Hi, we want to offer our survey customers an unmanned helicopter that films bridges and tall structures from close by. It needs a stabilised camera mount that turns about three axes. One person flies it, a second aims the camera from a live picture. Think 25 a year. The camera is the customers' usual camcorder: 1.6 kg, 365 mm long with its hood, 140 wide and 130 high, with a 1/4-20 thread in its foot and a 5 mm pin hole 14 mm ahead of that. Some will add another sensor, so the mount has to carry 3.2 kg in all.

The camera has to look all round at the horizon, straight down, and 30° up when facing forward. It should keep the picture level in a 30° bank and turn at 60°/s about any axis. No landing gear in the picture when it looks level or down, please; the picture is 35° tall at its widest. We want six minutes in the air on a charge with the full 3.2 kg. Use 44.4 V lithium packs, since that's what the chargers are for, and 3.8 kW of drive power. Take-off mass stays under 15 kg, and the rotor under 1.9 m across, as they fly between piers. With the main blades off it must fit a van space 1.7 m long, 0.9 wide and 1.0 high. It works in dry weather from -10 to 35 °C and has to survive a firm 2 g landing on grass.

We have the usual prototype works around us: casting, moulding, welding, sheet work, machining, gear cutting, plastic printing, joinery, plating and paint, circuit boards. Nobody here lays up carbon or glass, so don't count on that.

# The design

**What a bridge flight asks for**

I size everything for the full 15 kg, which is 147 N of lift. The other cases are the landing (2 g, 294 N over four struts, 74 N each), 3.2 kg on the camera mount, and gears that start at -10 °C and may reach 70 °C beside a hot motor.

**Where the rotor, camera and legs go**

| Choice | Taken | Rejected, and why |
|---|---|---|
| Rotor | 1.7 m | 1.3 m: hover power goes with 1/diameter, so endurance falls from 7.5 to 5.7 min |
| Camera | below the mast | in the nose: 3.2 kg at 0.45 m ahead needs the 1.76 kg pack 0.8 m behind the mast, and the body blocks the view aft |
| Roll axis | rings round the camera | shaft behind it: about 70 mm of bearing and servo would reach 206 mm above the tilt axis when looking down; the arch overhead leaves 194 |
| Legs | swing up 75° | fixed: they stand in every side view |

Endurance: ideal hover power is 147^1.5 / √(2 × 1.225 × 2.27) = 756 W. With a rotor efficiency of 0.6, 8% for the tail and 80% from pack to mast, that is 1.7 kW. A 6 Ah pack holds 266 Wh, and 80% of it lasts 7.5 min.

**Drive: an acetal gear on fixed centres**

The rotor turns at 1,600 rpm. A 400 rpm/V motor through 13:127 teeth (9.77:1) would reach 1,818 rpm unloaded, which leaves the governor room. Hover takes 8 N m. The motor gives 22 N m, or 28 at peak, before losses. A sprag freewheel, rated at 30 N m, lets both rotors run on if the motor stops. At 28 N m the M4 cross bolt in the 12 mm mast sees 2.3 kN a side, about 300 MPa at its thread; it is class 12.9.

The main gear is acetal: light, and able to run dry against a steel pinion. Acetal grows more than the aluminium frame, so I cut it 0.15 mm deeper. Backlash is then about 0.27 mm at 20 °C and 0.07 at 70 °C. Its tooth roots see about 28 MPa in hover (126 N on a 16 mm face, notch factor 3.5), but about 76 at full power and 96 at the motor's peak, against some 32 for long running. Acetal yields near 65 at 20 °C and weakens with heat, so neither bursts nor long hover beside a hot motor are shown to hold; a steel gear must take its place. The gear slides out through a side frame once that frame's gear cover is off and the mast is drawn.

**Head and blades**

A stabiliser bar with paddles steadies the head mechanically. Three servos lift and tilt the swashplate. At an estimated 3 N m of pitching moment on each blade, a servo needs about 0.84 N m when the three share it evenly. One with 2 at peak has only 0.67 for long, and nothing ensures that the load passes. So the servos have 3 N m at peak and 1 for long. Three at 3.9 A and the tail servo at 2 A draw 13.7 A, and their supply is laid out for 16.

Blades of 66 mm chord work at a mean lift coefficient of about 0.3 at 15 kg. Without laminates they are spruce, with a brass strip in the nose that brings the section's centre of mass to 23% of the chord, ahead of the aerodynamic centre at 25%, against flutter. Each weighs an estimated 279 g at radius 445 mm and pulls 3.5 kN. Aluminium root plates and a brass bush take that to a 6 mm bolt: 62 MPa in double shear. The thrust bearing in each grip works at about its static rating. A blade hangs on it, so a larger 51100 must go in, with a wider grip and an outer bearing no smaller than its 24 mm. That need is missed so far: the next ball bearing for the 10 mm spindle, a 6000, takes a 26 mm bore, which would break through the fork at 12.7 mm from its middle. Grip, fork and blade bolt have to be worked out anew.

**Tail**

The tail shaft stands 1,010 mm behind the mast, just beyond the two rotor radii (850 + 157.5). Holding 28 N m there takes 28 N; I expect about 33 N, but that takes a mean lift coefficient of about 0.9, near stall, so the thrust has to be measured before release. A take-off gear above the freewheel, mitre gears and an 8 mm tube inside the boom turn the tail rotor at 4.8 times rotor speed.

**Three camera axes**

| Axis | Needs | Rated | Speed |
|---|---|---|---|
| Pan | 0.3 N m (0.065 kg m² to 60°/s in 0.25 s) | 3.0 N m | 75°/s |
| Tilt | 0.9 N m (3.2 kg, 20 mm off balance, and at most the same ramp) | 3.0 N m | 75°/s |
| Roll | 0.9 N m (same) | 3.3 N m | 68°/s |

Each has a multi-turn servo and one gear stage: 5:1 on pan and tilt, 5.5:1 on roll. Pan hangs on a hollow shaft in two ball bearings, tilt turns on two 8 mm stubs, and roll runs on four flanged rollers. The roll ring gear is of the same alloy as its rings, so its mesh keeps its backlash in heat and frost.

**Legs that fold and still take the landing**

At 2 g a leg turns about its pivots with 2 × 74 N × 182 mm = 27 N m. Held by an actuator on a 21 mm arm, that is 1.3 kN, against 500 N of self-locking. So each end has a lever and link that stand past straight when the leg is down and press on a solid cap. The link carries 610 N and the actuator nothing. Swinging the leg up takes under 1 N m; the actuator's 200 N gives 2.7 to 4.2 N m at the lever.

**Pieces at 25 a year**

No piece pays for a mould or die, so the shapes suit standard stock and short set-ups.

| Pieces | Material | Process and what it asks |
|---|---|---|
| Side frames, beams, arch, rings, trays | aluminium 6061, 1.5 and 2 mm | laser, with the side frames' dowel holes finished on the mill; flat, all holes in one plane |
| Bearing plates, motor mount, blocks, boom clamps | 6061 | milled; worked from two faces, side holes in a jig |
| Rotor hub, grips, grip arms | 7075 | milled or turned |
| Swashplate rings | 6061 | turned or milled round one bearing |
| Mast, spindle, layshaft, tail shaft | hardened shaft steel | cut from ground bar |
| Freewheel hubs, motor pinion | 42CrMo4 | turned; pinion hobbed |
| Main and take-off gears; pan and tilt gears | acetal; 7075 | turned and hobbed |
| Blades | spruce | routed from both sides |
| Pod, hoops, elbow clamps, paddles, gear covers | PA12 | powder printed |
| Boom, skids, legs | 6061 tube | sawn or bent |

The two side frames stand 60 mm apart. Dowels place the bearing plates and the motor mount: a round hole nearer the mast, a slot for the other.

Bought in: motor, controller, servos, actuators, bearings, freewheel, mitre gears, ball links, packs and radio gear.

**Power and leads**

The flight pack feeds the controller through a keyed plug, a 125 A fuse and an arming plug, which is also the stop. Under a turning rotor nobody can reach it safely, so a guarded switch on the pilot's transmitter cuts the motor, and the pilot tries it before every flight. Aircraft radio and camera carrier have their own 7.4 V packs and receivers. Four 2.5 mm leads pass through the 10 mm bore of the pan shaft, and those that go on to the rings hang in loops at tilt and roll; the servos' limits end the turn at ±180°.

**Building it and reaching things later**

The deck goes together first: pan housing, plates and board, then the two beams with their knuckles and knee braces, then the legs. The rings follow, hung in their arch. Each side frame gets its gear cover while the nuts inside are easy to reach. The aircraft is built on one side frame: bearing plates, gears, mast, motor, then boom and trays, then the second frame. Hoops, skids and head follow. The skids are clamped to the deck in rubber sleeves, and the deck slides along them until the whole hangs level. For a fresh pack the pod comes off first, with four screws; then two thumb screws free the battery tray, which slides out forward.

**Check**

The model that follows lacks the larger thrust bearings, the steel main gear, covers for the camera's and the tail's gears, the camera's trim, the sensor's bracket, the converters, the higher skids and the control that levels the camera for landing. Every one of them holds up its release, first of all the thrust bearings, main gear, gear covers and trim.

| Target | Verdict |
|---|---|
| Camcorder's fit | thread and pin met: a 6.6 mm hole, and a 4.9 mm pin 14 mm ahead of it; size to be tried with a real one, as a full 140 × 130 mm block would reach √(70² + 70²) = 99 mm of the inner rings' 100 when seated, but √(70² + 75²) = 103 when lifted over the 5 mm pin, so it goes in only if its upper corners are rounded |
| Live picture for a second person | to be tested for range and delay; the carrier has its own receiver and a video transmitter |
| 3.2 kg on the mount | missed for the added sensor: the drives have the torque, but the tray holds only the camcorder; the buyer must name the sensor, so that a bracket can be worked out that keeps the load in balance |
| Under 15 kg | to be weighed: 11.9 kg with the camcorder, 13.5 fully loaded; the pieces may add 1.1 kg more, which makes 14.6 and leaves 0.4 for the changes still to come, so weigh the first with all of them in |
| Rotor under 1.9 m | met: 1.7 m |
| Van space | met: 1.51 × 0.76 × 0.95 m, with the stabiliser bar tipped to its stop |
| View | angles met: pan ±180°, tilt 35° up to 145° down; but at 30° up the blade tips, about 42° above the lens's horizon, sweep through the top of the picture at its widest; the buyer must say whether zooming in to under 24° of picture height will do there, or the camera has to hang further forward, with the balance worked out anew |
| Level in a 30° bank | range met at the horizon (roll ±180°); looking straight down, pan and roll turn about the same line, so a sudden bank needs a large pan turn first (does the buyer accept that, or must roll go outside tilt?); steadiness to be tested |
| 60°/s | to be tested: the slowest axis makes 68°/s unloaded, about 64 with the load off balance |
| Legs out of picture | met with the aircraft level: raised skids are about 30° above the lens's horizon, the picture ends at 17.5°; missed when it banks more than about 12° and the camera looks to the low side; the raised skids must stand 47.5° above the lens's horizon (30 + 17.5), clear of the blades, and knee braces and beam caps must be reshaped to let them swing that far |
| 44.4 V | missed for two packs: the flight pack is 44.4 V, but the radio and carrier packs are 7.4 V and need another charger; converters on the flight pack must feed both circuits, with a reserve for both charged aboard |
| 3.8 kW | missed: the acetal main gear isn't shown to bear it even in bursts; it must become a narrower, greased steel gear, its wear worked out and its grease tested at the teeth's 10.6 m/s (127 mm at 1,600 rpm), and all changes still to come may together add only 0.4 kg |
| Six minutes | to be tested; 7.5 by calculation, or 6.6 with 0.23 kW for the converters (16 A for the aircraft's circuit and 12 for the carrier's, at 7.4 V and 90%) |
| -10 to 35 °C, dry | meshes allow for it; to be tested, along with the flight time at -10 °C, since cold packs give less |
| 2 g landing | to be tested; about 90 MPa at the leg tube's root, and the printed elbow clamps carry the same moment, so their stress has to be worked out first |

These weak spots stay open:
- The main gear and the grips' thrust bearings are wearing parts, and overloaded: the steel gear and the 51100 must replace them before release.
- Printed covers close off the main and take-off gears where they stand out of the side frames. The camera's and the tail's gears still run open; those a hand can reach must get covers too, which have to be worked out round the leads and the turning parts.
- No camera axis has a brake, so the camera sags without power; trim must hold it level.
- Looking up sideways shows the raised skids, and so does looking to the low side in a bank until they stand higher.
- The camera must be less than about 35° down before landing, to keep its hood off the grass. So the carrier board must level it before it lowers the legs, which takes about 2 s at most (145° at 75°/s), and keep it level while they are down; that control isn't in the model yet. Without power bottom-heavy trim must do so; its weights have to be worked out, and tested against the servos' friction.

design.py (build123d, millimetres) builds the pieces and their assembly, and ends with product, the parts list, where each made piece names the folder of its shop programs. Its other words: bodies: what moves as one, the first standing still; joins: how the copies of a body hold; joints: a tree, each at 0 in the pose drawn; stops: copies that meet at the end of a range; loops: pins that close a linkage; couples: gears, screws, belts and cables; cables: drawn only; order: each copy with the way it comes from, and how far; show: about six seconds of the product at work; beside: lies by the product; yearly: how many are made in a year; spec: the ratings, loads, sizes and flows of such a product; drives: what moves each axis; tools: tool points with their payload; balances: it walks, flies, swims or balances; tolerances: datums, sizes and fits that matter, by piece. Part 1 of 5:

FILE: design.py
"""Unmanned survey helicopter on a three-axis camera carrier with retractable legs. The nose points to -y."""
import functools
import math
from contextlib import contextmanager

from build123d import *


AZIMUTH = -17.8  # main rotor
TEETER, TEETER_STOP = 9, 14  # the stabiliser bar, and how far it can rock
PAN, TILT = -14, 15

FRAME_T, PLATE_T = 2, 1.5
CLEAR = {2: 2.4, 3: 3.4, 4: 4.5, 5: 5.3}  # clearance holes
PITCH = {2: 0.4, 3: 0.5, 4: 0.7, 5: 0.8, 6: 1.0}
BACKLASH = 0.08  # off each tooth, in modules
BEARINGS = {"684": (4, 9, 4), "685": (5, 11, 5), "686": (6, 13, 5), "688": (8, 16, 5), "6800": (10, 19, 5), "6802": (15, 24, 5),
            "6901": (12, 24, 6), "6806": (30, 42, 7), "MR105": (5, 10, 4)}  # bore, outside, width
SEATS = {code: (bore, outside - 0.01, width) for code, (bore, outside, width) in BEARINGS.items()}  # a light press; every outer ring is also set with retaining compound

# Airframe
FRAME_X = 30  # inner faces of the side frames
FRAME_OUT = FRAME_X + FRAME_T
FRAME_Z = 528
BLOCK_T = 8
LOW_Z, MOUNT_Z, MID_Z, TOP_Z = 620, 658, 669, 735  # undersides of the bearing plates and the motor mount
LOW_SCREWS, MOUNT_SCREWS, BLOCK_SCREWS, FOOT_SCREWS = (-78, -30, 12), (-14, 14), (-10, 64), (-4.5, 4.5)
LOW_DOWELS, MOUNT_DOWELS, BLOCK_DOWELS = (6, -72), (8, -8), (-4, 58)  # the one nearer the mast, then the other
DOWEL_D, DOWEL_L, DOWEL_PLAY, DOWEL_SLOT = 3, 8, 0.02, 4
BATTERY_Z, NOSE_Z, RADIO_Z = 560, 622, 620  # undersides of the trays
NOSE_BLOCKS, RADIO_BLOCKS, TRAY_BLOCK, TRAY_SCREW_X = (-196, -109), (92, 148), 8, 14
PACK, PACK_Y = (48, 316, 52), -72
RAIL_Y, RAIL_L, RAIL_SCREWS, RAIL_SCREW_Z, RAIL_FACE, TRAY_HALF = -78, 324, (-144, -48, 48, 144), 566.5, 25.5, 28  # the battery tray slides in two rails
STOP_T, STOP_H, RAIL_NUT = 8, 10, 1.5
STOP_Y = [PACK_Y + k * (PACK[1] / 2 + 1 + STOP_T / 2) for k in (-1, 1)]
FRAME_TIE = (176, 668)
SWITCH_AT, ARMING_AT, SWITCH_SCREWS = (103, 586), (-55, 542), (-15, 15)
BRACE_FOOT, LEAD_HOLE, GROMMET_D = (110, 548), (-29, 669), 12
FUSE_AT, FUSE, PLUG_AT, PLUG = (-118, 586), (64, 18, 18), (-217, 592), (42, 24, 14)
POD_POSTS, POST_X, CUP_T, POD_HOLE = ((-175, 628), (12, 585)), 68, 1.5, 8
COVER_Z, COVER_T, COVER_WALL, COVER_SCREWS = 628.5, 2, 1.5, ((-46, 620), (46, 620))  # the gear covers: underside, flange, wall

# Main drive
MAST_D, MAST_BORE, MAST_Z0, MAST_Z1 = 12, 7, 622, 846
MAIN_TEETH, PINION_TEETH, PINION_SHIFT = 127, 13, 0.35
TAKEOFF_TEETH, LAY_TEETH, LAY_FACE, LAY_PIN = 96, 20, 8, 14
HEAT_ROOM = 0.15  # the two acetal gears are cut this much deeper, since they grow more than the frame when warm
MAIN_SHIFT, TAKEOFF_SHIFT = -PINION_SHIFT - HEAT_ROOM, -HEAT_ROOM
MOTOR_Y, LAY_Y = -(MAIN_TEETH + PINION_TEETH) / 2, (TAKEOFF_TEETH + LAY_TEETH) / 2  # module 1
MOTOR_PCD, MOTOR_BOSS, GEAR_PCD, HUB_PCD, HUB_D, HUB_FLAT, HUB_FLAT_L = 30, 17, 52, 35, 25, 11.5, 11
FREEWHEEL, GEAR_SPIGOT = (17, 40, 12), 45  # CSK17: bore, outside, width
FREEWHEEL_SPIGOT, FREEWHEEL_SEAT = FREEWHEEL[0] + 0.03, FREEWHEEL[1] - 0.04  # about p6 and P6, since both hubs are thin and give
CIRCLIPS = {17: (16.2, 1, 3.8, 2.3, 1.7), 30: (28.6, 1.5, 5, 3.5, 2)}  # DIN 471: groove, thickness, lug, width, plier hole
GEAR_HUB_Z, MAIN_GEAR_Z, WEB_Z, FREEWHEEL_TOP, TAKEOFF_Z, TAKEOFF_BOLT_Z = 631, 631.5, 636, 644, 646, 663
MAIN_FACE, WEB_T, PINION_L, PINION_SCREW, MOTOR_FLAT = 16, 5, 26, 21.5, 2.5
MITRE_TEETH, MITRE_MODULE = 16, 1.5
MITRE_BACK, MITRE_PIN, MITRE_FACE, PIN_D = 22, 18, 7.8, 2  # from the apex

# Standard servo: its ears' underside is z = 0, its output the z axis
SERVO_L, SERVO_W, SERVO_MID = 40.4, 20, -10.1
SERVO_HOLES = [(SERVO_MID + x, y) for x in (-24.75, 24.75) for y in (-5, 5)]
SERVO_EAR, SERVO_SPLINE_Z, HORN_Z = 2.5, 15.4, 17.5
SERVO_Z, FRONT_SERVO_Y, REAR_SERVO_Y, REAR_SERVO_GAP = 696, -29, 18, 8
TAIL_SERVO_Y, TAIL_SERVO_Z = 118, 665
SWASH_HORN, TAIL_HORN = 20, 14

# Links
BALL_D, BALL_FOOT, END_L = 5.5, 5, 12  # a ball's centre stands BALL_FOOT off its lever; a link end is END_L long
LINK_L = 28
LEVER_T, BUSH_D, BUSH_GAP = 4, 5.5, 0.85  # a lever, its bush, and the bush's flange with its play

# Rotor head: X along the blades, Y along the bar
ROTOR_D, BOLT_R, CHORD, ROOT_T, BLADE_NECK = 1700, 85, 66, 14, 80
NOSE = 0.29  # the share of a blade's chord that lies ahead of its bolt
CREST, MAIN_CREST = 0.3, 0.2  # where along its chord a section is thickest; the main blade has a full nose for its weight and a light tail
BLADE_BOLT, BUSH_NECK, BUSH_BODY, ROOT_SCREWS = 6, 10, 12, ((21, -7), (21, 5), (35, -3))
WEIGHT, WEIGHT_L, WEIGHT_AT, WEIGHT_PINS, WEIGHT_PIN_L = (4, 6), 650, (85, -13.8, -2.8), (40, 230, 420, 610), 16  # a strip behind the leading edge, from the neck to the swept tip
FORK_GAP, FORK_L, FORK_R, FORK_FLAT = ROOT_T + 0.1, 31, 2, 12.7
HUB_Z, BAR_Z, WASHOUT_Z, SWASH_Z = 885, 857, 814, 786
HUB_FOOT, HUB_TOP, HUB_X, HUB_Y, HUB_BOLT_Z, HUB_CHAMFER = 828, 899, 13, 12, 837, 2
SPINDLE_D, GRIP_X, GRIP_D, GRIP_FLAT = 10, 24.5, 27, 12.5
GRIP_WEB, GRIP_STACK = 45, 56  # where the thrust bearing begins and the outer bearing ends
GRIP_GROOVES = (50, 56)
GRIP_ARM_SCREWS, GRIP_BALL = (33, 41), (25, 33)
BAR_D, BAR_R, BAR_THREAD, BAR_FLAT, PADDLE_R, PADDLE_SPAN = 4, 252, 48, 1.7, 210, 110
PADDLE_NUT, PADDLE_WEIGHT, PADDLE_WEIGHT_X = 30, (4, 85), 10.5
SEESAW_Y, SEESAW_H, SEESAW_NECK, SEESAW_BOSS = 20, 12, 6.8, 3.5
PADDLE_LEVER_Y, PADDLE_LEVER_X, MIXER_Y, MIXER_LONG, MIXER_STEP = 20.5, 25, 26, 36, 4
WASHOUT_Y, GUIDE_PIN_X = 13, 9.3
SWASH_IN, SWASH_OUT, SWASH_DROP = 23, 38, 9.5  # ball circles, and how far the outer one lies below the inner
SWASH_LIP, SWASH_FOOT, KEEPER_PCD = -6, -14.5, 49  # top and underside of the outer ring, and the screws under its bearing
SCISSOR_Y, SCISSOR_L, SCISSOR_SCREW_X = 66, 20, 13  # the scissors keep the outer ring from turning

# Boom and tail
BOOM_D, BOOM_WALL, BOOM_Z, TAIL_Y = 25, 1, 704, 1010
BOOM_Y0, BOOM_Y1, BOOM_PIN = LAY_Y + MITRE_BACK + 2, TAIL_Y - MITRE_BACK - 2, 7  # a screw pins the boom this far from each end
BOOM_CLAMP_Y, CLAMP_H, CLAMP_BOLT_X, CLAMP_SCREW_Z = (BOOM_Y0 + BOOM_PIN, 171), 16.5, 16.5, 10
TUBE_D, TUBE_WALL, TUBE_SUPPORT_Y = 8, 1.5, (360, 690)
SUPPORT_SEAT = BEARINGS["688"][1] - 0.08  # acetal takes no retaining compound, and holds its bearing by the press alone
TAIL_CLAMP_TOP, TAIL_SLIT = 22, 3
BRACE_D, BRACE_WALL, BRACE_TOP, BRACE_X = 5, 0.8, (620, 686), 16
PUSHROD_D, PUSHROD_WALL, ROD_GUIDE_Y, ROD_X, ROD_DROP = 4, 0.9, (390, 700), -12, 25
BALL_AT = (-32, 420, 815)  # the yellow antenna dome
CASE_X, CASE_T, CASE_SCREWS, CASE_SCREW_Z, CASE_POST_Y = MITRE_BACK, 6, (-43.5, -28.5), -11, 18
SLIDER_AT, YOKE_AT = 41, 57  # along the tail shaft
TAIL_PLANE, TAIL_SEAT = YOKE_AT + LINK_L, 2.5
TAIL_BALL, TAIL_BOLT_R, TAIL_BLADE_L, TAIL_CHORD, TAIL_ROOT_T, TAIL_NECK = (17, 13), 37.5, 120, 34, 5, 34
TAIL_BOLT, TAIL_BUSH, DOUBLER_T, TAIL_RIVETS, COUNTERWEIGHT = 4, 6, 0.8, ((11, -2.5), (18, 1.5)), (9, 3.3)
TAIL_GRIP_D, TAIL_GRIP_FLAT, TAIL_FLANGE, TAIL_LUG_T, YOKE_T = 15, 6.8, 34, 4, 7
TAIL_FORK_GAP, TAIL_FORK_L, TAIL_FORK_R = TAIL_ROOT_T + 0.1, 15.5, 1
CRANK_Y, CRANK_DROP = -36, 18

# Pod: y, bottom, top, and the half widths at belly, crease and roof
POD_WALL = 1.3
POD_ROWS = [(-346, 588, 600, 8, 8, 4), (-342, 579, 610, 19, 19, 10), (-332, 570, 623, 32, 32, 16), (-315, 562, 639, 44, 44, 21), (-292, 555, 657, 55, 54, 25),
            (-260, 549, 680, 64, 63, 29), (-220, 543, 705, 71, 70, 32), (-172, 539, 732, 76, 76, 36), (-122, 536, 757, 78, 80, 40),
            (-71, 535, 776, 79, 83, 43), (-20, 535, 784, 79, 85, 44), (32, 535, 784, 79, 85, 44)]
SCREEN_EYE, SCREEN = (0, -140, 610), [(0, -90, 150), (55, -76, 4), (67, 10, 160), (42, 85, 6), (0, 88)]  # its outline 100 mm from a point within, looking 45 degrees up
SCOOP = [(-138, 737, 26, 23), (-80, 744, 20, 23)]  # the air scoop over the windscreen: y, centre, half width, half height
CHEEK_RIB, CHEEK_RIB_Y = [(626, 47, 3), (610, 50.5, 8), (592, 51, 9), (576, 45, 8), (567, 36, 3)], -282  # z, x, radius

# Undercarriage of the aircraft
HOOP_Y, HOOP_T, HOOP_W, HOOP_SHOULDER, HOOP_SCREW_X = (-90, 50), 7, 18, 76, 12
SKID_X, SKID_Z, SKID_D, SKID_WALL, SKID_Y = 124, 452, 10, 1, (-175, 135)

# Carrier deck
DECK_Y, BEAM_Y, BEAM_GAP = -25, 125, 25  # the deck is slid along the skids until the whole hangs level
BEAM_HALF, BEAM_END, BEAM_MID = 206, (381, 434), (358, 455)
BEAM_TIES, CAP_SCREWS, CAP_X = ((-55, 436), (0, 365), (55, 436)), ((151, 429), (163, 434)), (146, 184)
POST_AT, POST_SCREWS, POST_D = 112, (421, 431), 12
SPIDER_Z = (408, 445)  # between the two spider plates
SLEEVE_D, CAP_SCREW_X = 16, 12.5
BOARD_Y, BOARD_SIZE, BOARD_HOLES = -64, (72, 44), (64, 36)
SOCKETS = {"left leg": (-22.4, 15), "tilt": (-11.2, 15), "roll": (0, 15), "pan": (11.2, 15), "right leg": (22.4, 15),
           "video": (-30, 0), "encoder": (22.5, 0), "receiver": (30, 0), "battery": (-19, -16), "sensor": (19, -16)}

# Legs
PIVOT_X, PIVOT_Z, ELBOW_X = 186, 408, 254
KNEE, FOOT = (372, 287, 110), (368, 215)
LEG_D, LEG_WALL, LEG_BEND, LEG_SWING = 12, 1.5, 36, 75
STUB_SEAT = LEG_D - 0.04  # this press holds the leg in its knuckles
ROOT_HALF, ROOT_SEAT, ROOT_WEB = 10, 9, 3  # an elbow clamp: the radius of its bosses, the height of its bolt seats and of its web
ROOT_ARM, ROOT_BOLT, ROOT_END = 35, 24, 5  # from the elbow: the clamp's end, its bolt, the tube's end
LEG_CRANK, LEG_CRANK_ANGLE = 22, 115
LOCK_AT, LOCK_LEVER, LOCK_LINK = (137, 406), 22.5, 23  # lever and link stand 4.5 degrees past straight when the leg is down
LOCK_ARM, LOCK_SPREAD, LOCK_HALF, LOCK_FLOOR, LOCK_PIN = 21, 78, 5, 9, (-135, 7.3)  # the actuator's arm on the lever; the pin's angle and height
ACTUATOR_BASE, STROKE = (24, 384), 30
FORK_FLOOR, FORK_W = 12, 6.2  # for the link

# Gimbal
PAN_TEETH, SERVO_TEETH, RING_TEETH, ROLL_TEETH, ROLL_MODULE = 80, 16, 176, 32, 1.5
GEAR_CENTRES, ROLL_CENTRES = (PAN_TEETH + SERVO_TEETH) / 2, (RING_TEETH + ROLL_TEETH) * ROLL_MODULE / 2
HOUSING_PCD, SHAFT_PCD, YOKE_Z, PAN_GEAR_TOP = 39, 26, (380, 394), 469.5
TILT_Z, ARCH_Y, ARCH_R, ARCH_CENTRE = 176, 20, 158, 212
ARCH_TIES = [(177 * math.cos(math.radians(a)), ARCH_CENTRE + 177 * math.sin(math.radians(a))) for a in (27, 45, 135, 153)]
CHEEK_X, CHEEK_T, CHEEK_SCREWS, YOKE_SCREW_X = 168, 10, (160, 196, 250), 22
TILT_PLUG, FILTER_AT, FILTER_LEAN = (178, 226), (-192, 280), -25
RING_R, RING_IN, RING_Y, RING_TIES, RING_TIE_R = 154, 136, 30, (68, 112, 248, 292), 147
TRUNNION_X, TRUNNION_SCREW, TILT_GEAR_SCREW = (140, 156), (146, 9), 18
CAGE_R, CAGE_IN, CAGE_Y, CAGE_TIE_R, CAGE_TIES = 130, 100, 20.5, 122, 6
ROLLER_R, ROLLER_L = 12, 50
RING_GEAR_IN, RING_GEAR_T, PAN_GEAR_T, PAN_NUT = 116, 3, 5, 14
TRAY_Z, RAIL_X, RAIL = -62, 36, 10
LENS_Z, CAMERA_PIN = -10, (0, -14)  # a video camera's foot: a 1/4-20 thread, and a 5 mm hole 14 mm ahead of it
ENCODER_Z, ENCODER_D = 450, 33
HANDLE_X = -9
REST_H, REST_T, REST_AT = 70, 15, (-68, DECK_Y - 181)  # the foam rest

X, Y, Z = Vector(1, 0, 0), Vector(0, 1, 0), Vector(0, 0, 1)
ON_BASE = (Align.CENTER, Align.CENTER, Align.MIN)


# ---------------------------------------------------------------- features

sections, holes = [], []  # the turned sections and the drilled holes of the piece in hand, for its programs


def polar(radius, angle):
    return radius * math.cos(math.radians(angle)), radius * math.sin(math.radians(angle))


def rounded(points, radius=0):
    """A face through corners (x, y) or (x, y, radius)."""
    corners, edges = [], []
    for before, here, after in zip(points[-1:] + points[:-1], points, points[1:] + points[:1]):
        p, r = Vector(*here[:2]), here[2] if len(here) > 2 else radius
        a, b = (Vector(*before[:2]) - p).normalized(), (Vector(*after[:2]) - p).normalized()
        half = math.acos(max(-1, a.dot(b))) / 2
        if r and half < 1.56:
            run = r / math.tan(half)
            corners.append((p + a * run, p + (a + b).normalized() * (r / math.sin(half) - r), p + b * run))
        else:
            corners.append((p,))
    for corner, following in zip(corners, corners[1:] + corners[:1]):
        if len(corner) == 3:
            edges.append(Edge.make_three_point_arc(*corner))
        if (following[0] - corner[-1]).length > 1e-6:
            edges.append(Edge.make_line(corner[-1], following[0]))
    face = Face(Wire(edges))
    return face if face.normal_at().Z > 0 else -face


def pad(width, height, radius):
    return rounded([(i * width / 2, k * height / 2) for i, k in ((1, 1), (-1, 1), (-1, -1), (1, -1))], radius)


def hexagon(across):
    return rounded([polar(across / math.sqrt(3), 60 * k) for k in range(6)])


def both_sides(half):
    return half + [(-p[0], *p[1:]) for p in half[::-1] if p[0]]


def arc_slot(radius, width, start, end, centre=(0, 0)):
    return Pos(centre) * SlotArc(Edge.make_circle(radius, start_angle=start, end_angle=end), width, mode=Mode.PRIVATE)


def stepped(start, steps, side, edge):
    """Radius and z along steps (diameter, up to z) or (diameter, diameter, up to z), with outside corners and mouths broken."""
    points, z = [], start
    for *ds, to in steps:
        points += [(ds[0] / 2, z), (ds[-1] / 2, to)]
        z = to
    points = [(points[0][0] - side * 9, start), *dict.fromkeys(points), (points[-1][0] - side * 9, z)]
    line = []
    for (r0, z0), (r, z), (r1, z1) in zip(points, points[1:], points[2:]):
        if side < 0 and z not in (start, points[-1][1]):
            line.append((r, z))
        elif edge and r and z0 == z and r1 == r and (r - r0) * side > 1.5 * edge and z1 - z > 2 * edge:
            line += [(r - side * edge, z), (r, z + edge)]
        elif edge and r and z1 == z and r0 == r and (r - r1) * side > 1.5 * edge and z - z0 > 2 * edge:
            line += [(r, z - edge), (r - side * edge, z)]
        else:
            line.append((r, z))
    return line


def turned(start, outside, inside=None, edge=0.3):
    """Revolves a stepped section about Z."""
    outer = stepped(start, outside, 1, edge)
    inner = stepped(start, inside or [(0, outside[-1][-1])], -1, edge)
    sections.append((outer, inner))
    revolve(Plane.XZ * rounded(outer + inner[::-1]), Axis.Z)


def rod(at, way, d, length):
    return Solid.make_cylinder(d / 2, length, Plane(Vector(at), z_dir=Vector(way)))


def drilled(spots, way, d, depth, kind="drill"):
    holes.extend(dict(kind=kind, at=Vector(p), way=Vector(way), d=d, depth=depth) for p in spots)
    add([rod(p, way, d, depth) for p in spots], mode=Mode.SUBTRACT)


def reamed(spots, way, d, depth):
    """Reamed or bored, with a lead-in."""
    drilled(spots, way, d, depth, "ream")
    add([Solid.make_cone(d / 2 + 0.3, d / 2, 0.3, Plane(Vector(p), z_dir=Vector(way))) for p in spots], mode=Mode.SUBTRACT)


def tapped(spots, way, size, depth, through=False):
    """A blind one is drilled three pitches deeper than its thread."""
    drilled(spots, way, size, depth, "tap through" if through else "tap")
    if not through:
        add([rod(p, way, size - PITCH[size], depth + 3 * PITCH[size]) for p in spots], mode=Mode.SUBTRACT)


def tapped_sides(half, spots, depth=7):
    """M3 at (y, z) into the faces at x = half and -half."""
    for side in (1, -1):
        tapped([(side * half, y, z) for y, z in spots], -side * X, 3, depth)


def dowelled_sides(ys):
    """A light press for the dowels that locate a block on both frames."""
    for side in (1, -1):
        reamed([(side * FRAME_X, y, BLOCK_T / 2) for y in ys], -side * X, DOWEL_D - 0.02, DOWEL_L - FRAME_T + 0.5)
        add([rod((side * FRAME_X, y, BLOCK_T / 2), -side * X, DOWEL_D - 0.2, DOWEL_L - 0.5) for y in ys], mode=Mode.SUBTRACT)


def circle_of(count, pcd, z=0, first=45):
    return [(*polar(pcd / 2, first + 360 / count * k), z) for k in range(count)]


def flank(teeth, module, shift=0, backlash=BACKLASH):
    """Radius and half angle of a 20 degree involute tooth, from root to tip."""
    pitch, angle = teeth * module / 2, math.radians(20)
    base, root, tip = pitch * math.cos(angle), pitch - (1.25 - shift) * module, pitch + (1 + shift) * module
    involute = lambda r: math.tan(a := math.acos(min(base / r, 1))) - a
    half = (math.pi / 2 + 2 * shift * math.tan(angle) - backlash) / teeth + involute(pitch)
    low = max(base, root + 0.25 * module)
    foot = (root, math.degrees(half - involute(low) + 0.15 * module / root))
    return [foot, *((r, math.degrees(half - involute(r))) for r in (low, (low + tip) / 2, tip))]


def gear_face(teeth, module=1, shift=0):
    """A spur gear with a tooth on +X."""
    side, step, edges = flank(teeth, module, shift), 360 / teeth, []
    for k in range(teeth):
        up, down = [polar(r, k * step - a) for r, a in side], [polar(r, k * step + a) for r, a in side[::-1]]
        edges += [Edge.make_line(*up[:2]), Edge.make_three_point_arc(*up[1:]), Edge.make_line(up[-1], down[0]), Edge.make_three_point_arc(*down[:3]),
                  Edge.make_line(*down[2:]), Edge.make_line(down[-1], polar(side[0][0], (k + 1) * step - side[0][1]))]
    return Face(Wire(edges))


def cut_teeth(teeth, z0, z1, module=1, shift=0):
    gaps = Face(Wire.make_circle(teeth * module / 2 + 3 * module), [gear_face(teeth, module, shift).outer_wire()])
    extrude(Pos(0, 0, z0) * gaps, z1 - z0, dir=Z, clean=False, mode=Mode.SUBTRACT)


def tip_d(teeth, module=1, shift=0):
    return (teeth + 2 + 2 * shift) * module


def screw_holes(spots, size=3):
    with Locations(*spots):
        Circle(CLEAR[size] / 2, mode=Mode.SUBTRACT)


def servo_window(x, y, angle, screws=True):
    with Locations(Location((x, y), angle)):
        with Locations((SERVO_MID, 0)):
            RectangleRounded(SERVO_L + 0.6, SERVO_W + 0.6, 1.5, mode=Mode.SUBTRACT)
        if screws:
            screw_holes(SERVO_HOLES)


def cut_box(x0, x1, y0, y1, z0, z1):
    add(Solid.make_box(x1 - x0, y1 - y0, z1 - z0, Plane((x0, y0, z0))), mode=Mode.SUBTRACT)


def airfoil(plane, nose, chord, thick, blunt=0.0, crest=CREST):
    """A symmetric section, thickest at crest, with its leading edge at x = nose and a land at its trailing edge; blunt fills it out to a rounded pad."""
    upper, squeeze = [], crest / (1 - crest) / (CREST / (1 - CREST))
    for k in range(13):
        s = (1 - math.cos(math.pi * k / 12)) / 2
        u = s / (squeeze + (1 - squeeze) * s)
        wing = 5 * (0.2969 * math.sqrt(u) - 0.126 * u - 0.3516 * u ** 2 + 0.2843 * u ** 3 - 0.1036 * u ** 4)
        pad = 0.5 * (1 - abs(2 * s - 1) ** 4) ** 0.4
        upper.append((nose - s * chord, thick * (wing + (pad - wing) * blunt) + 0.4 * s))
    points = [plane.from_local_coords(p) for p in upper[:0:-1] + [(x, -y) for x, y in upper]]
    return Wire([Edge.make_spline(points, parameters=list(range(len(points)))), Edge.make_line(points[-1], points[0])])


# ---------------------------------------------------------------- airframe and main drive

FRAME_SCREWS = ([(y, LOW_Z + BLOCK_T / 2) for y in LOW_SCREWS] + [(MOTOR_Y + y, MOUNT_Z + BLOCK_T / 2) for y in MOUNT_SCREWS]
                + [(y, z + BLOCK_T / 2) for y in BLOCK_SCREWS for z in (MID_Z, TOP_Z)] + [(y + dy, FRAME_Z + 5) for y in HOOP_Y for dy in FOOT_SCREWS]
                + [(y, BOOM_Z + k * CLAMP_SCREW_Z) for y in BOOM_CLAMP_Y for k in (1, -1)] + [FRAME_TIE]
                + [(y, NOSE_Z + PLATE_T + TRAY_BLOCK / 2) for y in NOSE_BLOCKS] + [(y, RADIO_Z - TRAY_BLOCK / 2) for y in RADIO_BLOCKS])
FRAME_DOWELS = ([(y, LOW_Z + BLOCK_T / 2) for y in LOW_DOWELS] + [(MOTOR_Y + y, MOUNT_Z + BLOCK_T / 2) for y in MOUNT_DOWELS]
                + [(y, z + BLOCK_T / 2) for z in (MID_Z, TOP_Z) for y in BLOCK_DOWELS])
DOWEL_HOLES, DOWEL_SLOTS = FRAME_DOWELS[::2], FRAME_DOWELS[1::2]  # a round hole places each block; a slot keeps it level, whatever the distance between its dowels


def make_side_frame():
    """Drawn flat: X is the aircraft's y, Y its z."""
    with BuildPart() as frame:
        with BuildSketch():
            add(rounded([(-243, 558), (-124, 555), (-102, FRAME_Z), (110, FRAME_Z), (150, 610), (183, 655), (183, 724), (80, 746), (-12, 746), (-20, 737), (-48, 737), (-100, 690), (-128, 638), (-243, 634)], 6))
            # The gears stand out here under a cover, and slide out this way once cover and mast are off
            add(rounded(both_sides([(65, LOW_Z + BLOCK_T + 0.5), (65, 650), (51, 650), (50, 657.5), (44, 660), (15, 660), (13.5, MID_Z + 0.5)]), 1.5), mode=Mode.SUBTRACT)
            for window in ([(-194, 572), (-150, 572), (-180, 615), (-194, 615)], [(-134, 572), (-104, 572), (-104, 615), (-164, 615)],
                           [(-92, 572), (-50, 572), (-92, 612)], [(-34, 572), (-4, 572), (-4, 612), (-76, 612)],
                           [(28, 572), (86, 572), (86, 610), (28, 610)], [(-28, 536), (36, 536), (36, 555), (-28, 555)],
                           [(-92, 674), (-48, 674), (-48, 720)], [(35, 684), (78, 684), (78, 728), (35, 728)],
                           [(100, 685), (160, 685), (160, 718), (100, 730)], [(77, 630), (146, 630), (150, 644), (94, 646), (90, 672), (77, 666)]):
                add(rounded(window, 4), mode=Mode.SUBTRACT)
            servo_window(FRONT_SERVO_Y, SERVO_Z, -90)
            servo_window(REAR_SERVO_Y, SERVO_Z, -90)
            servo_window(TAIL_SERVO_Y, TAIL_SERVO_Z, 180)
            with Locations(Location(SWITCH_AT), Location(ARMING_AT, 90)):
                RectangleRounded(11.6, 21.6, 2, mode=Mode.SUBTRACT)
                screw_holes([(0, z) for z in SWITCH_SCREWS])
            screw_holes([*FRAME_SCREWS, *POD_POSTS, *COVER_SCREWS, BRACE_FOOT, (STOP_Y[0], RAIL_SCREW_Z), *((RAIL_Y + y, RAIL_SCREW_Z) for y in RAIL_SCREWS)])
            screw_holes([(TAIL_SERVO_Y, TAIL_SERVO_Z + TAIL_HORN + 0.5)], 4)  # for the key
            with Locations(LEAD_HOLE):
                Circle(GROMMET_D / 2, mode=Mode.SUBTRACT)
            with Locations(*DOWEL_SLOTS):
                SlotOverall(DOWEL_SLOT, DOWEL_D + DOWEL_PLAY, mode=Mode.SUBTRACT)
        extrude(amount=FRAME_T)
        reamed([(*p, FRAME_T) for p in DOWEL_HOLES], -Z, DOWEL_D + DOWEL_PLAY, FRAME_T)
    return frame.part


def tray(half, y0, y1, blocks, windows, notches=()):
    with BuildPart() as plate:
        with BuildSketch():
            add(rounded([(-half, y0), (half, y0), (half, y1), (-half, y1)], 2))
            screw_holes([(k * TRAY_SCREW_X, y) for y in blocks for k in (1, -1)])
            for y, length in windows:
                with Locations((0, y)):
                    RectangleRounded(32, length, 6, mode=Mode.SUBTRACT)
            for y in notches:
                with Locations((FRAME_X, y), (-FRAME_X, y)):
                    RectangleRounded(2 * FRAME_X - PACK[0], 22, 2, mode=Mode.SUBTRACT)
        extrude(amount=PLATE_T)
    return plate.part


STRAP_Y = [PACK_Y + y for y in (-120, -40, 40, 120)]


def make_battery_tray():
    """Slides out of the nose with its pack strapped on."""
    return tray(TRAY_HALF, STOP_Y[0] - 5, STOP_Y[1] + 5, STOP_Y, [(PACK_Y + y, 54) for y in (-80, 0, 80)], STRAP_Y)


def make_battery_rail():
    """Its back is x = 0 and its groove opens to +X; z = 0 is the tray's underside."""
    thick, floor, screw_z = FRAME_X - RAIL_FACE, FRAME_X - TRAY_HALF - 0.3, RAIL_SCREW_Z - BATTERY_Z
    with BuildPart() as rail:
        extrude(Plane.XZ * rounded([(0, -2.5), (thick, -2.5, 1), (thick, 11, 1), (0, 11)]), RAIL_L / 2, both=True)
        flare = [(RAIL_L / 2 + 1, -1), (RAIL_L / 2 - 5, 0)]
        groove = flare + [(-y, z) for y, z in flare[::-1]]
        extrude(Plane.YZ.offset(floor) * rounded(groove + [(y, PLATE_T + 0.4 - z) for y, z in groove[::-1]]), thick, dir=X, mode=Mode.SUBTRACT)
        drilled([(0, y, screw_z) for y in (*RAIL_SCREWS, *(k * (STOP_Y[0] - RAIL_Y) for k in (1, -1)))], X, CLEAR[3], thick)
        for y in RAIL_SCREWS:  # nut traps
            extrude(Plane.YZ.offset(RAIL_NUT) * Pos(y, screw_z) * hexagon(5.7), thick, dir=X, mode=Mode.SUBTRACT)
    return rail.part


def cross_block(half, thick, high):
    with BuildPart() as block:
        extrude(pad(2 * half, thick, 1), high)
        tapped([(k * TRAY_SCREW_X, 0, high) for k in (1, -1)], -Z, 3, high, through=True)
        tapped_sides(half, [(0, high / 2)])
    return block.part


def make_pack_stop():
    return cross_block(RAIL_FACE - 0.2, STOP_T, STOP_H)


def make_tray_block():
    return cross_block(FRAME_X, TRAY_BLOCK, TRAY_BLOCK)


def make_nose_tray():
    return tray(FRAME_X - 0.1, -262, -104, NOSE_BLOCKS, [(-150, 44), (-233, 30)])


def make_radio_tray():
    return tray(FRAME_X - 0.1, 86, 154, RADIO_BLOCKS, [])


def waisted(lobes, waist):
    """The outline of a block between the frames: full width at its screws and dowels, drawn in between them."""
    side = [p for y0, y1 in lobes for p in ((waist, y0, 3.5), (FRAME_X, y0, 1), (FRAME_X, y1, 1), (waist, y1, 3.5))]
    return rounded(both_sides(side[1:-1]))


def make_lower_bearing_plate():
    with BuildPart() as plate:
        extrude(waisted(((-84, -68), (-35, -25), (2, 18)), 17), BLOCK_T)
        extrude(Pos(0, -38) * pad(22, 40, 5), BLOCK_T, mode=Mode.SUBTRACT)
        for y, size, shoulder in ((0, "6901", 20), (MOTOR_Y, "686", 10.5)):
            drilled([(0, y, BLOCK_T)], -Z, shoulder, BLOCK_T)
            reamed([(0, y, BLOCK_T)], -Z, *SEATS[size][1:])
        tapped_sides(FRAME_X, [(y, BLOCK_T / 2) for y in LOW_SCREWS])
        dowelled_sides(LOW_DOWELS)
    return plate.part


def make_bearing_plate():
    """Carries mast and layshaft; the middle one has its seats below, the top one above."""
    with BuildPart() as plate:
        extrude(waisted(((-16, 0), (54, 71)), 18), BLOCK_T)
        extrude(Pos(0, 33) * pad(24, 30, 5), BLOCK_T, mode=Mode.SUBTRACT)
        for y, size, shoulder in ((0, "6901", 20), (LAY_Y, "686", 10.5)):
            drilled([(0, y, BLOCK_T)], -Z, shoulder, BLOCK_T)
            reamed([(0, y, BLOCK_T)], -Z, *SEATS[size][1:])
        tapped([(k * SCISSOR_SCREW_X, SCISSOR_Y, BLOCK_T) for k in (1, -1)], -Z, 3, BLOCK_T, through=True)
        tapped_sides(FRAME_X, [(y, BLOCK_T / 2) for y in BLOCK_SCREWS])
        dowelled_sides(BLOCK_DOWELS)
    return plate.part


def make_motor_mount():
    with BuildPart() as mount:
        extrude(pad(2 * FRAME_X, 38, 1), BLOCK_T)
        reamed([(0, 0, BLOCK_T)], -Z, MOTOR_BOSS + 0.02, BLOCK_T)
        drilled(circle_of(4, MOTOR_PCD, BLOCK_T), -Z, CLEAR[4], BLOCK_T)
        tapped_sides(FRAME_X, [(y, BLOCK_T / 2) for y in MOUNT_SCREWS])
        dowelled_sides(MOUNT_DOWELS)
    return mount.part


def make_foot_block():
    with BuildPart() as block:
        extrude(pad(2 * FRAME_X, HOOP_W, 1), 10)
        tapped([(k * HOOP_SCREW_X, 0, 10) for k in (1, -1)], -Z, 3, 10, through=True)
        drilled([(0, 0, 10)], -Z, 12, 10)
        tapped_sides(FRAME_X, [(y, 5) for y in FOOT_SCREWS])
    return block.part


def post(length, d=6, size=3, depth=8):
    with BuildPart() as bar:
        turned(0, [(d, length)])
        tapped([(0, 0, 0)], Z, size, depth)
        tapped([(0, 0, length)], -Z, size, depth)
    return bar.part


def make_frame_tie():
    return post(2 * FRAME_X)


def make_pod_post():
    return post(POST_X - FRAME_OUT, 10)


def make_pod_washer():
    """The screw pulls its neck tight against the post; its flange squeezes the rubber bush by 0.2."""
    with BuildPart() as washer:
        turned(0, [(5, 2 * CUP_T), (12, 2 * CUP_T + 1)], [(3.2, 2 * CUP_T + 1)], edge=0.15)
    return washer.part


def make_gear_cover():
    """Part of a stepped drum about the mast, over the two gears where they stand out of a side frame; its flange lies on the frame."""
    hollows = ((tip_d(MAIN_TEETH, 1, MAIN_SHIFT) + 4, MAIN_GEAR_Z + MAIN_FACE + 1.5 - COVER_Z), (tip_d(TAKEOFF_TEETH, 1, TAKEOFF_SHIFT) + 4, TAKEOFF_Z + 11.5 - COVER_Z))
    with BuildPart() as cover:
        for d, top in hollows:
            add(rod((0, 0, 0), Z, d + 2 * COVER_WALL, top + COVER_WALL))
        cut_box(-80, FRAME_OUT, -80, 80, -1, 40)
        extrude(Plane.YZ.offset(FRAME_OUT) * rounded(both_sides([(41, 0), (41, -13.5, 2), (51, -13.5, 2), (51, 0), (67, 0, 1), (67, hollows[0][1] + COVER_WALL, 1)])), COVER_T, dir=X)
        for d, top in hollows:
            add(rod((0, 0, COVER_WALL), Z, d, top - COVER_WALL), mode=Mode.SUBTRACT)
        drilled([(FRAME_OUT + COVER_T, y, z - COVER_Z) for y, z in COVER_SCREWS], -X, CLEAR[3], COVER_T)
    return cover.part


def make_mast():
    with BuildPart() as mast:
        turned(0, [(MAST_D, MAST_Z1 - MAST_Z0)], [(MAST_BORE, MAST_Z1 - MAST_Z0)])
        drilled([(0, MAST_D / 2, z - MAST_Z0) for z in (TAKEOFF_BOLT_Z, HUB_BOLT_Z)], -Y, 4.1, MAST_D)
    return mast.part


def make_mast_collar():
    with BuildPart() as collar:
        turned(0, [(15.5, 1), (22, 8)], [(MAST_D + 0.03, 8)])
        for way in (X, Y):
            tapped([way * 11 + Z * 4.5], -way, 4, 5.5, through=True)
    return collar.part


def make_gear_hub():
    """The CSK17 freewheel is pressed in from below, with retaining compound."""
    flange, seat = WEB_Z - GEAR_HUB_Z, FREEWHEEL_TOP - GEAR_HUB_Z
    with BuildPart() as hub:
        turned(0, [(59, flange), (GEAR_SPIGOT, seat + 1.5)], [(FREEWHEEL_SEAT, seat), (36, seat + 1.5)])
        tapped(circle_of(4, GEAR_PCD, flange), -Z, 3, flange, through=True)
    return hub.part


def make_main_gear():
    web = WEB_Z + WEB_T - MAIN_GEAR_Z
    with BuildPart() as gear:
        turned(0, [(tip_d(MAIN_TEETH, 1, MAIN_SHIFT), MAIN_FACE)], [(112, web - WEB_T), (GEAR_SPIGOT + 0.05, web), (112, MAIN_FACE)], edge=0)
        drilled(circle_of(4, GEAR_PCD, web), -Z, CLEAR[3], WEB_T)
        drilled(circle_of(8, 86, web, 0), -Z, 18, WEB_T)
        cut_teeth(MAIN_TEETH, 0, MAIN_FACE, shift=MAIN_SHIFT)
    return gear.part


def make_motor_pinion():
    with BuildPart() as pinion:
        turned(0, [(tip_d(PINION_TEETH, 1, PINION_SHIFT), PINION_L)], [(6.02, PINION_L)], edge=0.2)
        cut_teeth(PINION_TEETH, 0, PINION_L, shift=PINION_SHIFT)
        tapped([(-8, 0, PINION_SCREW)], X, 4, 5.9, through=True)
    return pinion.part


def make_take_off_hub():
    """The freewheel is pressed on its spigot with retaining compound, over a circlip; its cross bolt takes torque and lift between it and the mast."""
    seat, under, (groove, clip, *_) = FREEWHEEL_SPIGOT, FREEWHEEL_TOP - FREEWHEEL[2] - TAKEOFF_Z, CIRCLIPS[FREEWHEEL[0]]
    with BuildPart() as hub:
        turned(LOW_Z + BLOCK_T + 1 - TAKEOFF_Z, [(seat, under - clip - 0.1), (groove, under), (seat, FREEWHEEL_TOP - TAKEOFF_Z), (22, 0), (44, 4), (HUB_D, 22), (15.5, MID_Z - TAKEOFF_Z)],
               [(MAST_D + 0.03, MID_Z - TAKEOFF_Z)])
        tapped(circle_of(4, HUB_PCD, 4), -Z, 3, 4, through=True)
        at = Z * (TAKEOFF_BOLT_Z - TAKEOFF_Z)
        drilled([at + Y * HUB_D / 2], -Y, 4.1, HUB_D)
        for k in (1, -1):
            cut_box(-6, 6, *sorted((k * HUB_FLAT, k * HUB_D)), MID_Z - TAKEOFF_Z - HUB_FLAT_L, MID_Z - TAKEOFF_Z)
    return hub.part


def make_take_off_gear():
    with BuildPart() as gear:
        turned(0, [(tip_d(TAKEOFF_TEETH, 1, TAKEOFF_SHIFT), 6)], [(HUB_D + 0.05, 6)], edge=0)
        drilled(circle_of(4, HUB_PCD, 6), -Z, CLEAR[3], 6)
        drilled(circle_of(8, 65, 6, 0), -Z, 16, 6)
        cut_teeth(TAKEOFF_TEETH, 0, 6, shift=TAKEOFF_SHIFT)
    return gear.part


def make_tail_pinion():
    with BuildPart() as pinion:
        turned(0, [(tip_d(LAY_TEETH), LAY_FACE), (16, 19), (8, 20)], [(6.02, 20)], edge=0.2)
        cut_teeth(LAY_TEETH, 0, LAY_FACE)
        drilled([(8, 0, LAY_PIN)], -X, PIN_D, 16)
    return pinion.part


def shaft(d, length, *pins):
    with BuildPart() as bar:
        turned(0, [(d, length)])
        drilled([(d / 2, 0, z) for z in pins], -X, PIN_D, d)
    return bar.part


def sleeve(bore, d, length):
    with BuildPart() as tube:
        turned(0, [(d, length)], [(bore, length)], edge=0.15)
    return tube.part


LAY_Z = TAKEOFF_Z + 3


def make_layshaft():
    return shaft(6, TOP_Z + BLOCK_T - LAY_Z, LAY_PIN, BOOM_Z - MITRE_PIN - LAY_Z)


def make_layshaft_spacer():
    return sleeve(6.1, 8, BOOM_Z - MITRE_BACK - MID_Z - BEARINGS["686"][2])


# ---------------------------------------------------------------- pod and undercarriage

def pod_section(y, z0, z1, belly, crease, roof, wall):
    """Oval at the nose; further aft it has a full belly, a crease along each side and two humps on its roof."""
    high, aft, flank = z1 - z0, min(1, (y - POD_ROWS[0][0]) / 226), crease - roof
    rear = [(0, 0), (0.56 * belly, 0.011), (0.91 * belly, 0.066), (belly, 0.18), (belly + 0.5, 0.32), (crease - 2, 0.39), (crease, 0.435), (crease - 4, 0.49),
            (roof + 0.55 * flank, 0.61), (roof + 0.25 * flank, 0.78), (roof + 0.04 * flank, 0.93), (0.68 * roof, 0.998), (0, 0.986)]
    oval = [(x, 0.5 + z / 2 / belly) for x, z in (polar(belly, a) for a in (-90, -63, -41, -24, -11, -3, 4, 11, 23, 38, 53, 70, 90))]
    half = [(round(a[0] + (b[0] - a[0]) * aft, 6), (a[1] + (b[1] - a[1]) * aft) * high) for a, b in zip(oval, rear)]
    ring = [Vector(x, y, z0 + z) for x, z in both_sides(half)]
    inward = [(a - b).normalized().cross(-Y) for a, b in zip(ring[-1:] + ring[:-1], ring[1:] + ring[:1])]
    return Wire([Edge.make_spline([p + n * wall for p, n in zip(ring, inward)], periodic=True, parameters=list(range(len(ring) + 1)))])


@functools.cache
def pod_body(wall):
    """The pod's outside, or what lies a wall further in."""
    wires = []
    for k, row in enumerate(POD_ROWS):
        before, after = POD_ROWS[max(k - 1, 0)], POD_ROWS[min(k + 1, len(POD_ROWS) - 1)]
        slope = min((after[2] - before[2]) / (after[0] - before[0]), 1.2)
        shift = wall if k in (0, len(POD_ROWS) - 1) else 0
        wires.append(pod_section(row[0] + shift, *row[1:], wall * math.hypot(1, slope)))
    return Solid.make_loft(wires)


def screen_cone(scale):
    """Its rays cross the skin nearly square."""
    view = Plane(SCREEN_EYE, x_dir=X, z_dir=Z - Y)
    return Solid.make_loft([(view.offset(100 * k) * rounded([(x * k * scale, y * k * scale, *(v * k for v in r)) for x, y, *r in both_sides(SCREEN)])).outer_wire() for k in (0.3, 2)], ruled=True)


def scoop(wall):
    return Solid.make_loft([Wire.make_ellipse(wide - wall, high - wall, Plane((0, y - wall, z), x_dir=X, z_dir=Y)) for y, z, wide, high in SCOOP])


def make_pod():
    with BuildPart() as pod:
        add(pod_body(0))
        add(scoop(0))
        for side in (1, -1):
            add(Solid.make_loft([Wire.make_circle(r, Plane((side * x, CHEEK_RIB_Y, z))) for z, x, r in CHEEK_RIB]))
        for hollow in (pod_body(POD_WALL), scoop(POD_WALL), screen_cone(1)):
            add(hollow, mode=Mode.SUBTRACT)
        extrude(Plane.YZ.offset(-100) * rounded([(-120, 500), (-120, 548, 8), (-10, 552, 20), (40, 575), (40, 500)]), 200, mode=Mode.SUBTRACT)  # hoops
        extrude(Plane.YZ.offset(-100) * rounded([(40, 690), (12, 752, 20), (-44, 756, 14), (-44, 800), (40, 800)]), 200, mode=Mode.SUBTRACT)  # swept back, and open round the swashplate
        for y, z in POD_POSTS:  # a cup for each rubber bush
            for side in (1, -1):
                foot = Vector(side * POST_X, y, z)
                add(rod(foot, side * X, 18, 14) & pod_body(POD_WALL / 2))
                add([rod(foot + side * X * CUP_T, side * X, 15, 20), rod(foot, side * X, POD_HOLE, 2)], mode=Mode.SUBTRACT)
    return pod.part


def make_windscreen():
    with BuildPart() as screen:
        add(pod_body(0))
        add(pod_body(POD_WALL), mode=Mode.SUBTRACT)
        add(screen_cone(0.9995), mode=Mode.INTERSECT)
    return screen.part


def make_hoop():
    top, foot = FRAME_Z - SKID_Z, Vector(SKID_X, 0)
    lean = (Vector(HOOP_SHOULDER, top - HOOP_T / 2) - foot).normalized()
    out, drop = Vector(lean.Y, -lean.X) * (HOOP_T / 2), HOOP_T / 2 * math.tan(math.acos(-lean.X) / 2)
    outer, inner = [((foot + out).X, (foot + out).Y), (HOOP_SHOULDER + drop, top, 26)], [(HOOP_SHOULDER - drop, top - HOOP_T, 19), ((foot - out).X, (foot - out).Y)]
    with BuildPart() as hoop:
        with BuildSketch(Plane.XZ):
            add(rounded(outer + [(-p[0], *p[1:]) for p in outer[::-1]] + [(-p[0], *p[1:]) for p in inner[::-1]] + inner))
            with Locations((SKID_X, 0), (-SKID_X, 0)):
                RectangleRounded(18, 18, 5.5)
        extrude(amount=HOOP_W / 2, both=True)
        drilled([(k * SKID_X, -HOOP_W / 2, 0) for k in (1, -1)], Y, SKID_D + 0.2, HOOP_W)
        drilled([(k * HOOP_SCREW_X, 0, top) for k in (1, -1)], -Z, CLEAR[3], HOOP_T)
        for k in (1, -1):
            drilled([(k * (SKID_X + 9), 0, 0)], -k * X, CLEAR[3], 18)
    return hoop.part


def bent_tube(points, radius, d, wall):
    with BuildPart() as tube:
        with BuildLine() as path:
            FilletPolyline(*points, radius=radius)
        with BuildSketch(Plane(points[0], z_dir=Vector(points[1]) - Vector(points[0]))):
            Circle(d / 2)
            Circle(d / 2 - wall, mode=Mode.SUBTRACT)
        sweep(path=path.wire())
    return tube.part


SKID_PATH = [(0, SKID_Y[1], 0), (0, SKID_Y[0], 0), (0, SKID_Y[0] - polar(30, 25)[0], polar(30, 25)[1])]
SKID_BEND = 40


def make_skid():
    with BuildPart() as skid:
        add(bent_tube(SKID_PATH, SKID_BEND, SKID_D, SKID_WALL))
        drilled([(SKID_D / 2, y, 0) for y in HOOP_Y], -X, 3.2, SKID_D)
    return skid.part


# ---------------------------------------------------------------- rotor head

def make_swash_inner_ring():
    """Pressed into the 6806 up to its shoulder, m5, with a circlip beneath; the spherical bearing is pressed in from above."""
    flat, (bore, _, width) = SWASH_IN - BALL_FOOT, BEARINGS["6806"]
    seat, (groove, clip, *_) = bore + 0.015, CIRCLIPS[bore]
    with BuildPart() as ring:
        turned(SWASH_FOOT - clip - 2.2, [(seat, SWASH_FOOT - clip - 0.1), (groove, SWASH_FOOT), (seat, SWASH_FOOT + width), (33, -4), (39, 3.5)], [(24.5, -6), (20.5, -3.5), (21.98, 3.5)])
        for k in range(4):
            with Locations(Rot(0, 0, 90 * k) * Pos(flat + 5, 0, 0)):
                Box(10, 20, 8, mode=Mode.SUBTRACT)
            way = Vector(*polar(1, 90 * k))
            tapped([way * flat], -way, 2, 7.2, through=True)
    return ring.part


SWASH_ARMS = (90, 210, 330)
KEEPERS = circle_of(3, KEEPER_PCD, SWASH_FOOT, SWASH_ARMS[0] + 60)


def make_swash_outer_ring():
    """The 6806 is pressed in from below against a lip; three screws with washers shut it in."""
    reach, high = SWASH_OUT - BALL_FOOT, SWASH_LIP - SWASH_FOOT
    with BuildPart() as ring:
        with BuildSketch(Plane.XY.offset(SWASH_FOOT)) as plan:
            Circle(24)
            with PolarLocations(reach / 2, 3, SWASH_ARMS[0]):
                Rectangle(reach, 7)
            with Locations(*[p[:2] for p in KEEPERS]):
                Circle(4)
            fillet(plan.vertices().filter_by(lambda v: 23.9 < math.hypot(v.X, v.Y) < 24.1 and abs(v.Y) > 0.1), 3.5)
        extrude(amount=high)
        drilled([(0, 0, SWASH_FOOT)], Z, 39, high)
        reamed([(0, 0, SWASH_FOOT)], Z, *SEATS["6806"][1:])
        tapped(KEEPERS, Z, 3, high, through=True)
        for angle in SWASH_ARMS:
            way = Vector(*polar(1, angle))
            tapped([way * reach - Z * SWASH_DROP], -way, 2, 7)
    return ring.part


SCISSOR_Z = SWASH_Z - SWASH_DROP + LINK_L


def make_scissor_post():
    """Drawn flat: Y is the height."""
    high = SCISSOR_Z - TOP_Z - BLOCK_T
    with BuildPart() as column:
        extrude(rounded(both_sides([(0, 2, 20), (8, 0), (SCISSOR_SCREW_X + 4.5, 0, 1), (SCISSOR_SCREW_X + 4.5, 5, 1), (6, 5, 3.5), (LEVER_T / 2, high - 14, 20), (LEVER_T / 2, high + 4.5, 1)])), 5, both=True)
        drilled([(k * SCISSOR_SCREW_X, 5, 0) for k in (1, -1)], -Y, CLEAR[3], 5)
        tapped([(LEVER_T / 2, high, 0)], -X, 3, LEVER_T, through=True)
    return column.part

def flat_lever(length, tip):
    with BuildSketch() as plan:
        Circle(5)
        with Locations((-length, 0)):
            Circle(tip)
        make_hull()
    extrude(plan.sketch, LEVER_T)
    reamed([(0, 0, 0)], Z, BUSH_D, LEVER_T)


def make_scissor_arm():
    with BuildPart() as lever:
        flat_lever(SCISSOR_L, 4)
        tapped([(-SCISSOR_L, 0, 0)], Z, 3, LEVER_T, through=True)
    return lever.part


def make_washout_base():
    with BuildPart() as base:
        extrude(rounded(both_sides([(5, -WASHOUT_Y), (12.5, -3), (12.5, 3), (5, WASHOUT_Y)]), 2), 6, both=True)
        reamed([(0, 0, 6)], -Z, 14, 12)
        drilled([(k * GUIDE_PIN_X, 0, 6) for k in (1, -1)], -Z, 2.1, 12)
        for way in (Y, -Y):
            tapped([way * WASHOUT_Y], -way, 3, 6.3, through=True)
    return base.part


WASHOUT_MID = WASHOUT_Y + BUSH_GAP + LEVER_T / 2


def make_washout_arm():
    y0, y1, boss = WASHOUT_MID - LEVER_T / 2, WASHOUT_MID + LEVER_T / 2, LEVER_T / 2 + BUSH_GAP
    with BuildPart() as arm:
        extrude(rounded([(-SWASH_IN, y0), (SWASH_IN - 4, y0, 3.5), (SWASH_IN - 4, boss), (SWASH_IN + 4, boss), (SWASH_IN + 4, y1, 5), (-SWASH_IN, y1)]), 4.5, both=True)
        reamed([(0, y0, 0)], Y, BUSH_D, LEVER_T)
        tapped([(SWASH_IN, boss, 0)], Y, 3, 6)
        tapped([(-SWASH_IN, WASHOUT_MID, 0)], X, 2, 7)
    return arm.part


def make_drive_link():
    """Hinged at its eye, with a ball link screwed to its tip; it drives the swashplate or the tail slider round."""
    with BuildPart() as link:
        with BuildSketch(Plane.XY.offset(-LEVER_T / 2)) as plan:
            Circle(5)
            with Locations(((LINK_L - END_L) / 2, 0)):
                Rectangle(LINK_L - END_L, 5)
            fillet(plan.vertices().filter_by(lambda v: 4.9 < Vector(v).length < 5.1 and v.X < 4.9), 3.5)
        extrude(amount=LEVER_T)
        reamed([(0, 0, LEVER_T / 2)], -Z, BUSH_D, LEVER_T)
        tapped([(LINK_L - END_L, 0, 0)], -X, 2, 7)
    return link.part


def make_rotor_hub():
    """Its origin is the middle of the spindle."""
    foot, top, bar, socket = HUB_FOOT - HUB_Z, HUB_TOP - HUB_Z, BAR_Z - HUB_Z, MAST_Z1 - HUB_FOOT
    window = SEESAW_H / math.cos(math.radians(TEETER_STOP)) + 2 * HUB_Y * math.tan(math.radians(TEETER_STOP))  # its edges stop the seesaw
    with BuildPart() as hub:
        extrude(Plane.XZ * rounded(both_sides([(HUB_X, foot, 2.5), (HUB_X, top, 3)])), HUB_Y, both=True)
        chamfer([edge for k in (0, -1) for edge in hub.faces().sort_by(Axis.Y)[k].edges()], HUB_CHAMFER)
        extrude(Plane.XZ * Pos(0, bar) * pad(2 * (HUB_X - LEVER_T), round(window + 0.04, 2), 2.1), 20, both=True, mode=Mode.SUBTRACT)
        reamed([(0, 0, foot)], Z, MAST_D + 0.02, socket)
        reamed([(k * GUIDE_PIN_X, 0, foot) for k in (1, -1)], Z, 2.03, 7)
        drilled([(0, HUB_Y, HUB_BOLT_Z - HUB_Z)], -Y, 4.1, 2 * HUB_Y)
        reamed([(HUB_X, 0, 0)], -X, 17, 2 * HUB_X)
        for way in (X, -X):
            reamed([way * HUB_X + Z * bar], -way, BUSH_D, LEVER_T)
        tapped([(0, 0, top)], -Z, 3, 6, through=True)
    return hub.part


def make_head_button():
    with BuildPart() as button:
        turned(0, [(12, 2), (12, 30, 4), (30, 6)], [(CLEAR[3], 6)])
        drilled([(0, 0, 6)], -Z, 6, 3, "counterbore")
    return button.part


def make_damper_cup():
    with BuildPart() as cup:
        turned(HUB_X - 9, [(17.02, HUB_X), (24, GRIP_X - 0.5)], [(11, GRIP_X - 7.5), (16, GRIP_X - 0.5)])
    return cup.part


def make_spindle():
    with BuildPart() as spindle:
        turned(-GRIP_STACK, [(SPINDLE_D, GRIP_STACK)])
        for way in (Z, -Z):
            tapped([way * GRIP_STACK], -way, 6, 13)
    return spindle.part


def grip(start, web, end, d, flat, bearing, shaft, gap, fork, root, bolt_at, bolt, first_steps):
    """Along Z, with a bearing seat at each side of its web; the fork's slot runs along X, the blade bolt along Y."""
    turned(start, [*first_steps, (d, end - 0.45 * d), (d, 0.84 * d, end)], [(bearing[1], start + bearing[2]), (bearing[1] - 3, start + bearing[2] + 0.5), (shaft + 1, web), (bearing[1], end)])
    extrude(Plane.YZ * rounded([(-gap / 2, end - fork, root), (gap / 2, end - fork, root), (gap / 2, end + 1), (-gap / 2, end + 1)]), d, both=True, mode=Mode.SUBTRACT)
    for k in (1, -1):
        cut_box(-d, d, *sorted((k * flat, k * d)), end - fork, end)
    drilled([(0, flat, bolt_at)], -Y, bolt + 0.02, 2 * flat, "ream plain")


def make_blade_grip():
    with BuildPart() as body:
        grip(GRIP_X, GRIP_WEB, BOLT_R + 12, GRIP_D, FORK_FLAT, SEATS["6800"], SPINDLE_D, FORK_GAP, FORK_L, FORK_R, BOLT_R, BLADE_BOLT,
             [step for at in GRIP_GROOVES for step in ((GRIP_D, at), (GRIP_D - 1.6, at + 2.5))])
        cut_box(-GRIP_D, -GRIP_FLAT, -10, 10, GRIP_X, GRIP_WEB + 1)
        tapped([(-GRIP_FLAT, 0, z) for z in GRIP_ARM_SCREWS], X, 3, 7.3, through=True)
    return body.part


def make_grip_arm():
    """For the blade on +X, whose leading edge is on -Y."""
    x, y = GRIP_BALL[0], BALL_FOOT - GRIP_BALL[1]
    with BuildPart() as arm:
        extrude(rounded([(GRIP_WEB, -GRIP_FLAT), (GRIP_X + 1, -GRIP_FLAT), (x - 4, y + 9, 1), (x - 4, y, 1), (x + 3, y, 1), (x + 3, -GRIP_FLAT - 4.5, 2.1), (GRIP_WEB, -GRIP_FLAT - 4.5, 1)]), 3.5, both=True)
        drilled([(at, -GRIP_FLAT - 4.5, 0) for at in GRIP_ARM_SCREWS], Y, 3.2, 4.5)
        tapped([(x, y, 0)], Y, 2, 6)
    return arm.part


def blade(length, chord, thick, root_t, root_w, heel, land, neck, bolt_hole, crest=CREST):
    """Along X from its bolt, with the leading edge on -Y; its root is faced to the thickness land."""
    nose, station = NOSE * chord, lambda x: Plane((x, 0, 0), x_dir=-Y, z_dir=-X)
    rows = [(-heel, root_w * 0.36, root_w * 0.72, 1), (-heel / 2, root_w / 2, root_w, 1), (0.35 * root_w, root_w / 2, root_w, 1),
            (neck * 0.55, nose * 0.95, chord * 0.66, 0.5), (neck * 0.8, nose, chord * 0.93, 0.12), (neck, nose, chord, 0), (length - chord * 0.4, nose, chord, 0), (length, nose * 0.45, chord * 0.8, 0)]
    wires = [airfoil(station(x), lead, width, (thick + (root_t * 1.15 - thick) * blunt) * (0.6 if x == length else 1), blunt, crest) for x, lead, width, blunt in rows]
    add(Solid.make_loft(wires, ruled=True))
    for k in (1, -1):
        cut_box(-root_w, neck, -chord, chord, *sorted((k * land / 2, k * root_t)))
    drilled([(0, 0, land / 2)], -Z, bolt_hole, land)


def make_main_blade(pinned=True):
    (x, y, z), (high, wide), land = WEIGHT_AT, WEIGHT, ROOT_T - 2 * PLATE_T
    with BuildPart() as body:
        blade(ROTOR_D / 2 - BOLT_R, CHORD, 8.8, ROOT_T, 30, 12, land, BLADE_NECK, BUSH_BODY + 0.1, MAIN_CREST)
        drilled([(*p, land / 2) for p in ROOT_SCREWS], -Z, 3, land)
        with BuildSketch(Plane.XY.offset(z + high)):
            with Locations((x + WEIGHT_L / 2, y)):
                SlotCenterToCenter(WEIGHT_L, wide + 0.2)
        extrude(amount=-2 * high, mode=Mode.SUBTRACT)
        if pinned:
            drilled([(x + at, -NOSE * CHORD, z + high / 2) for at in WEIGHT_PINS], Y, PIN_D + 0.1, WEIGHT_PIN_L + 1.5, "blind")
    return body.part
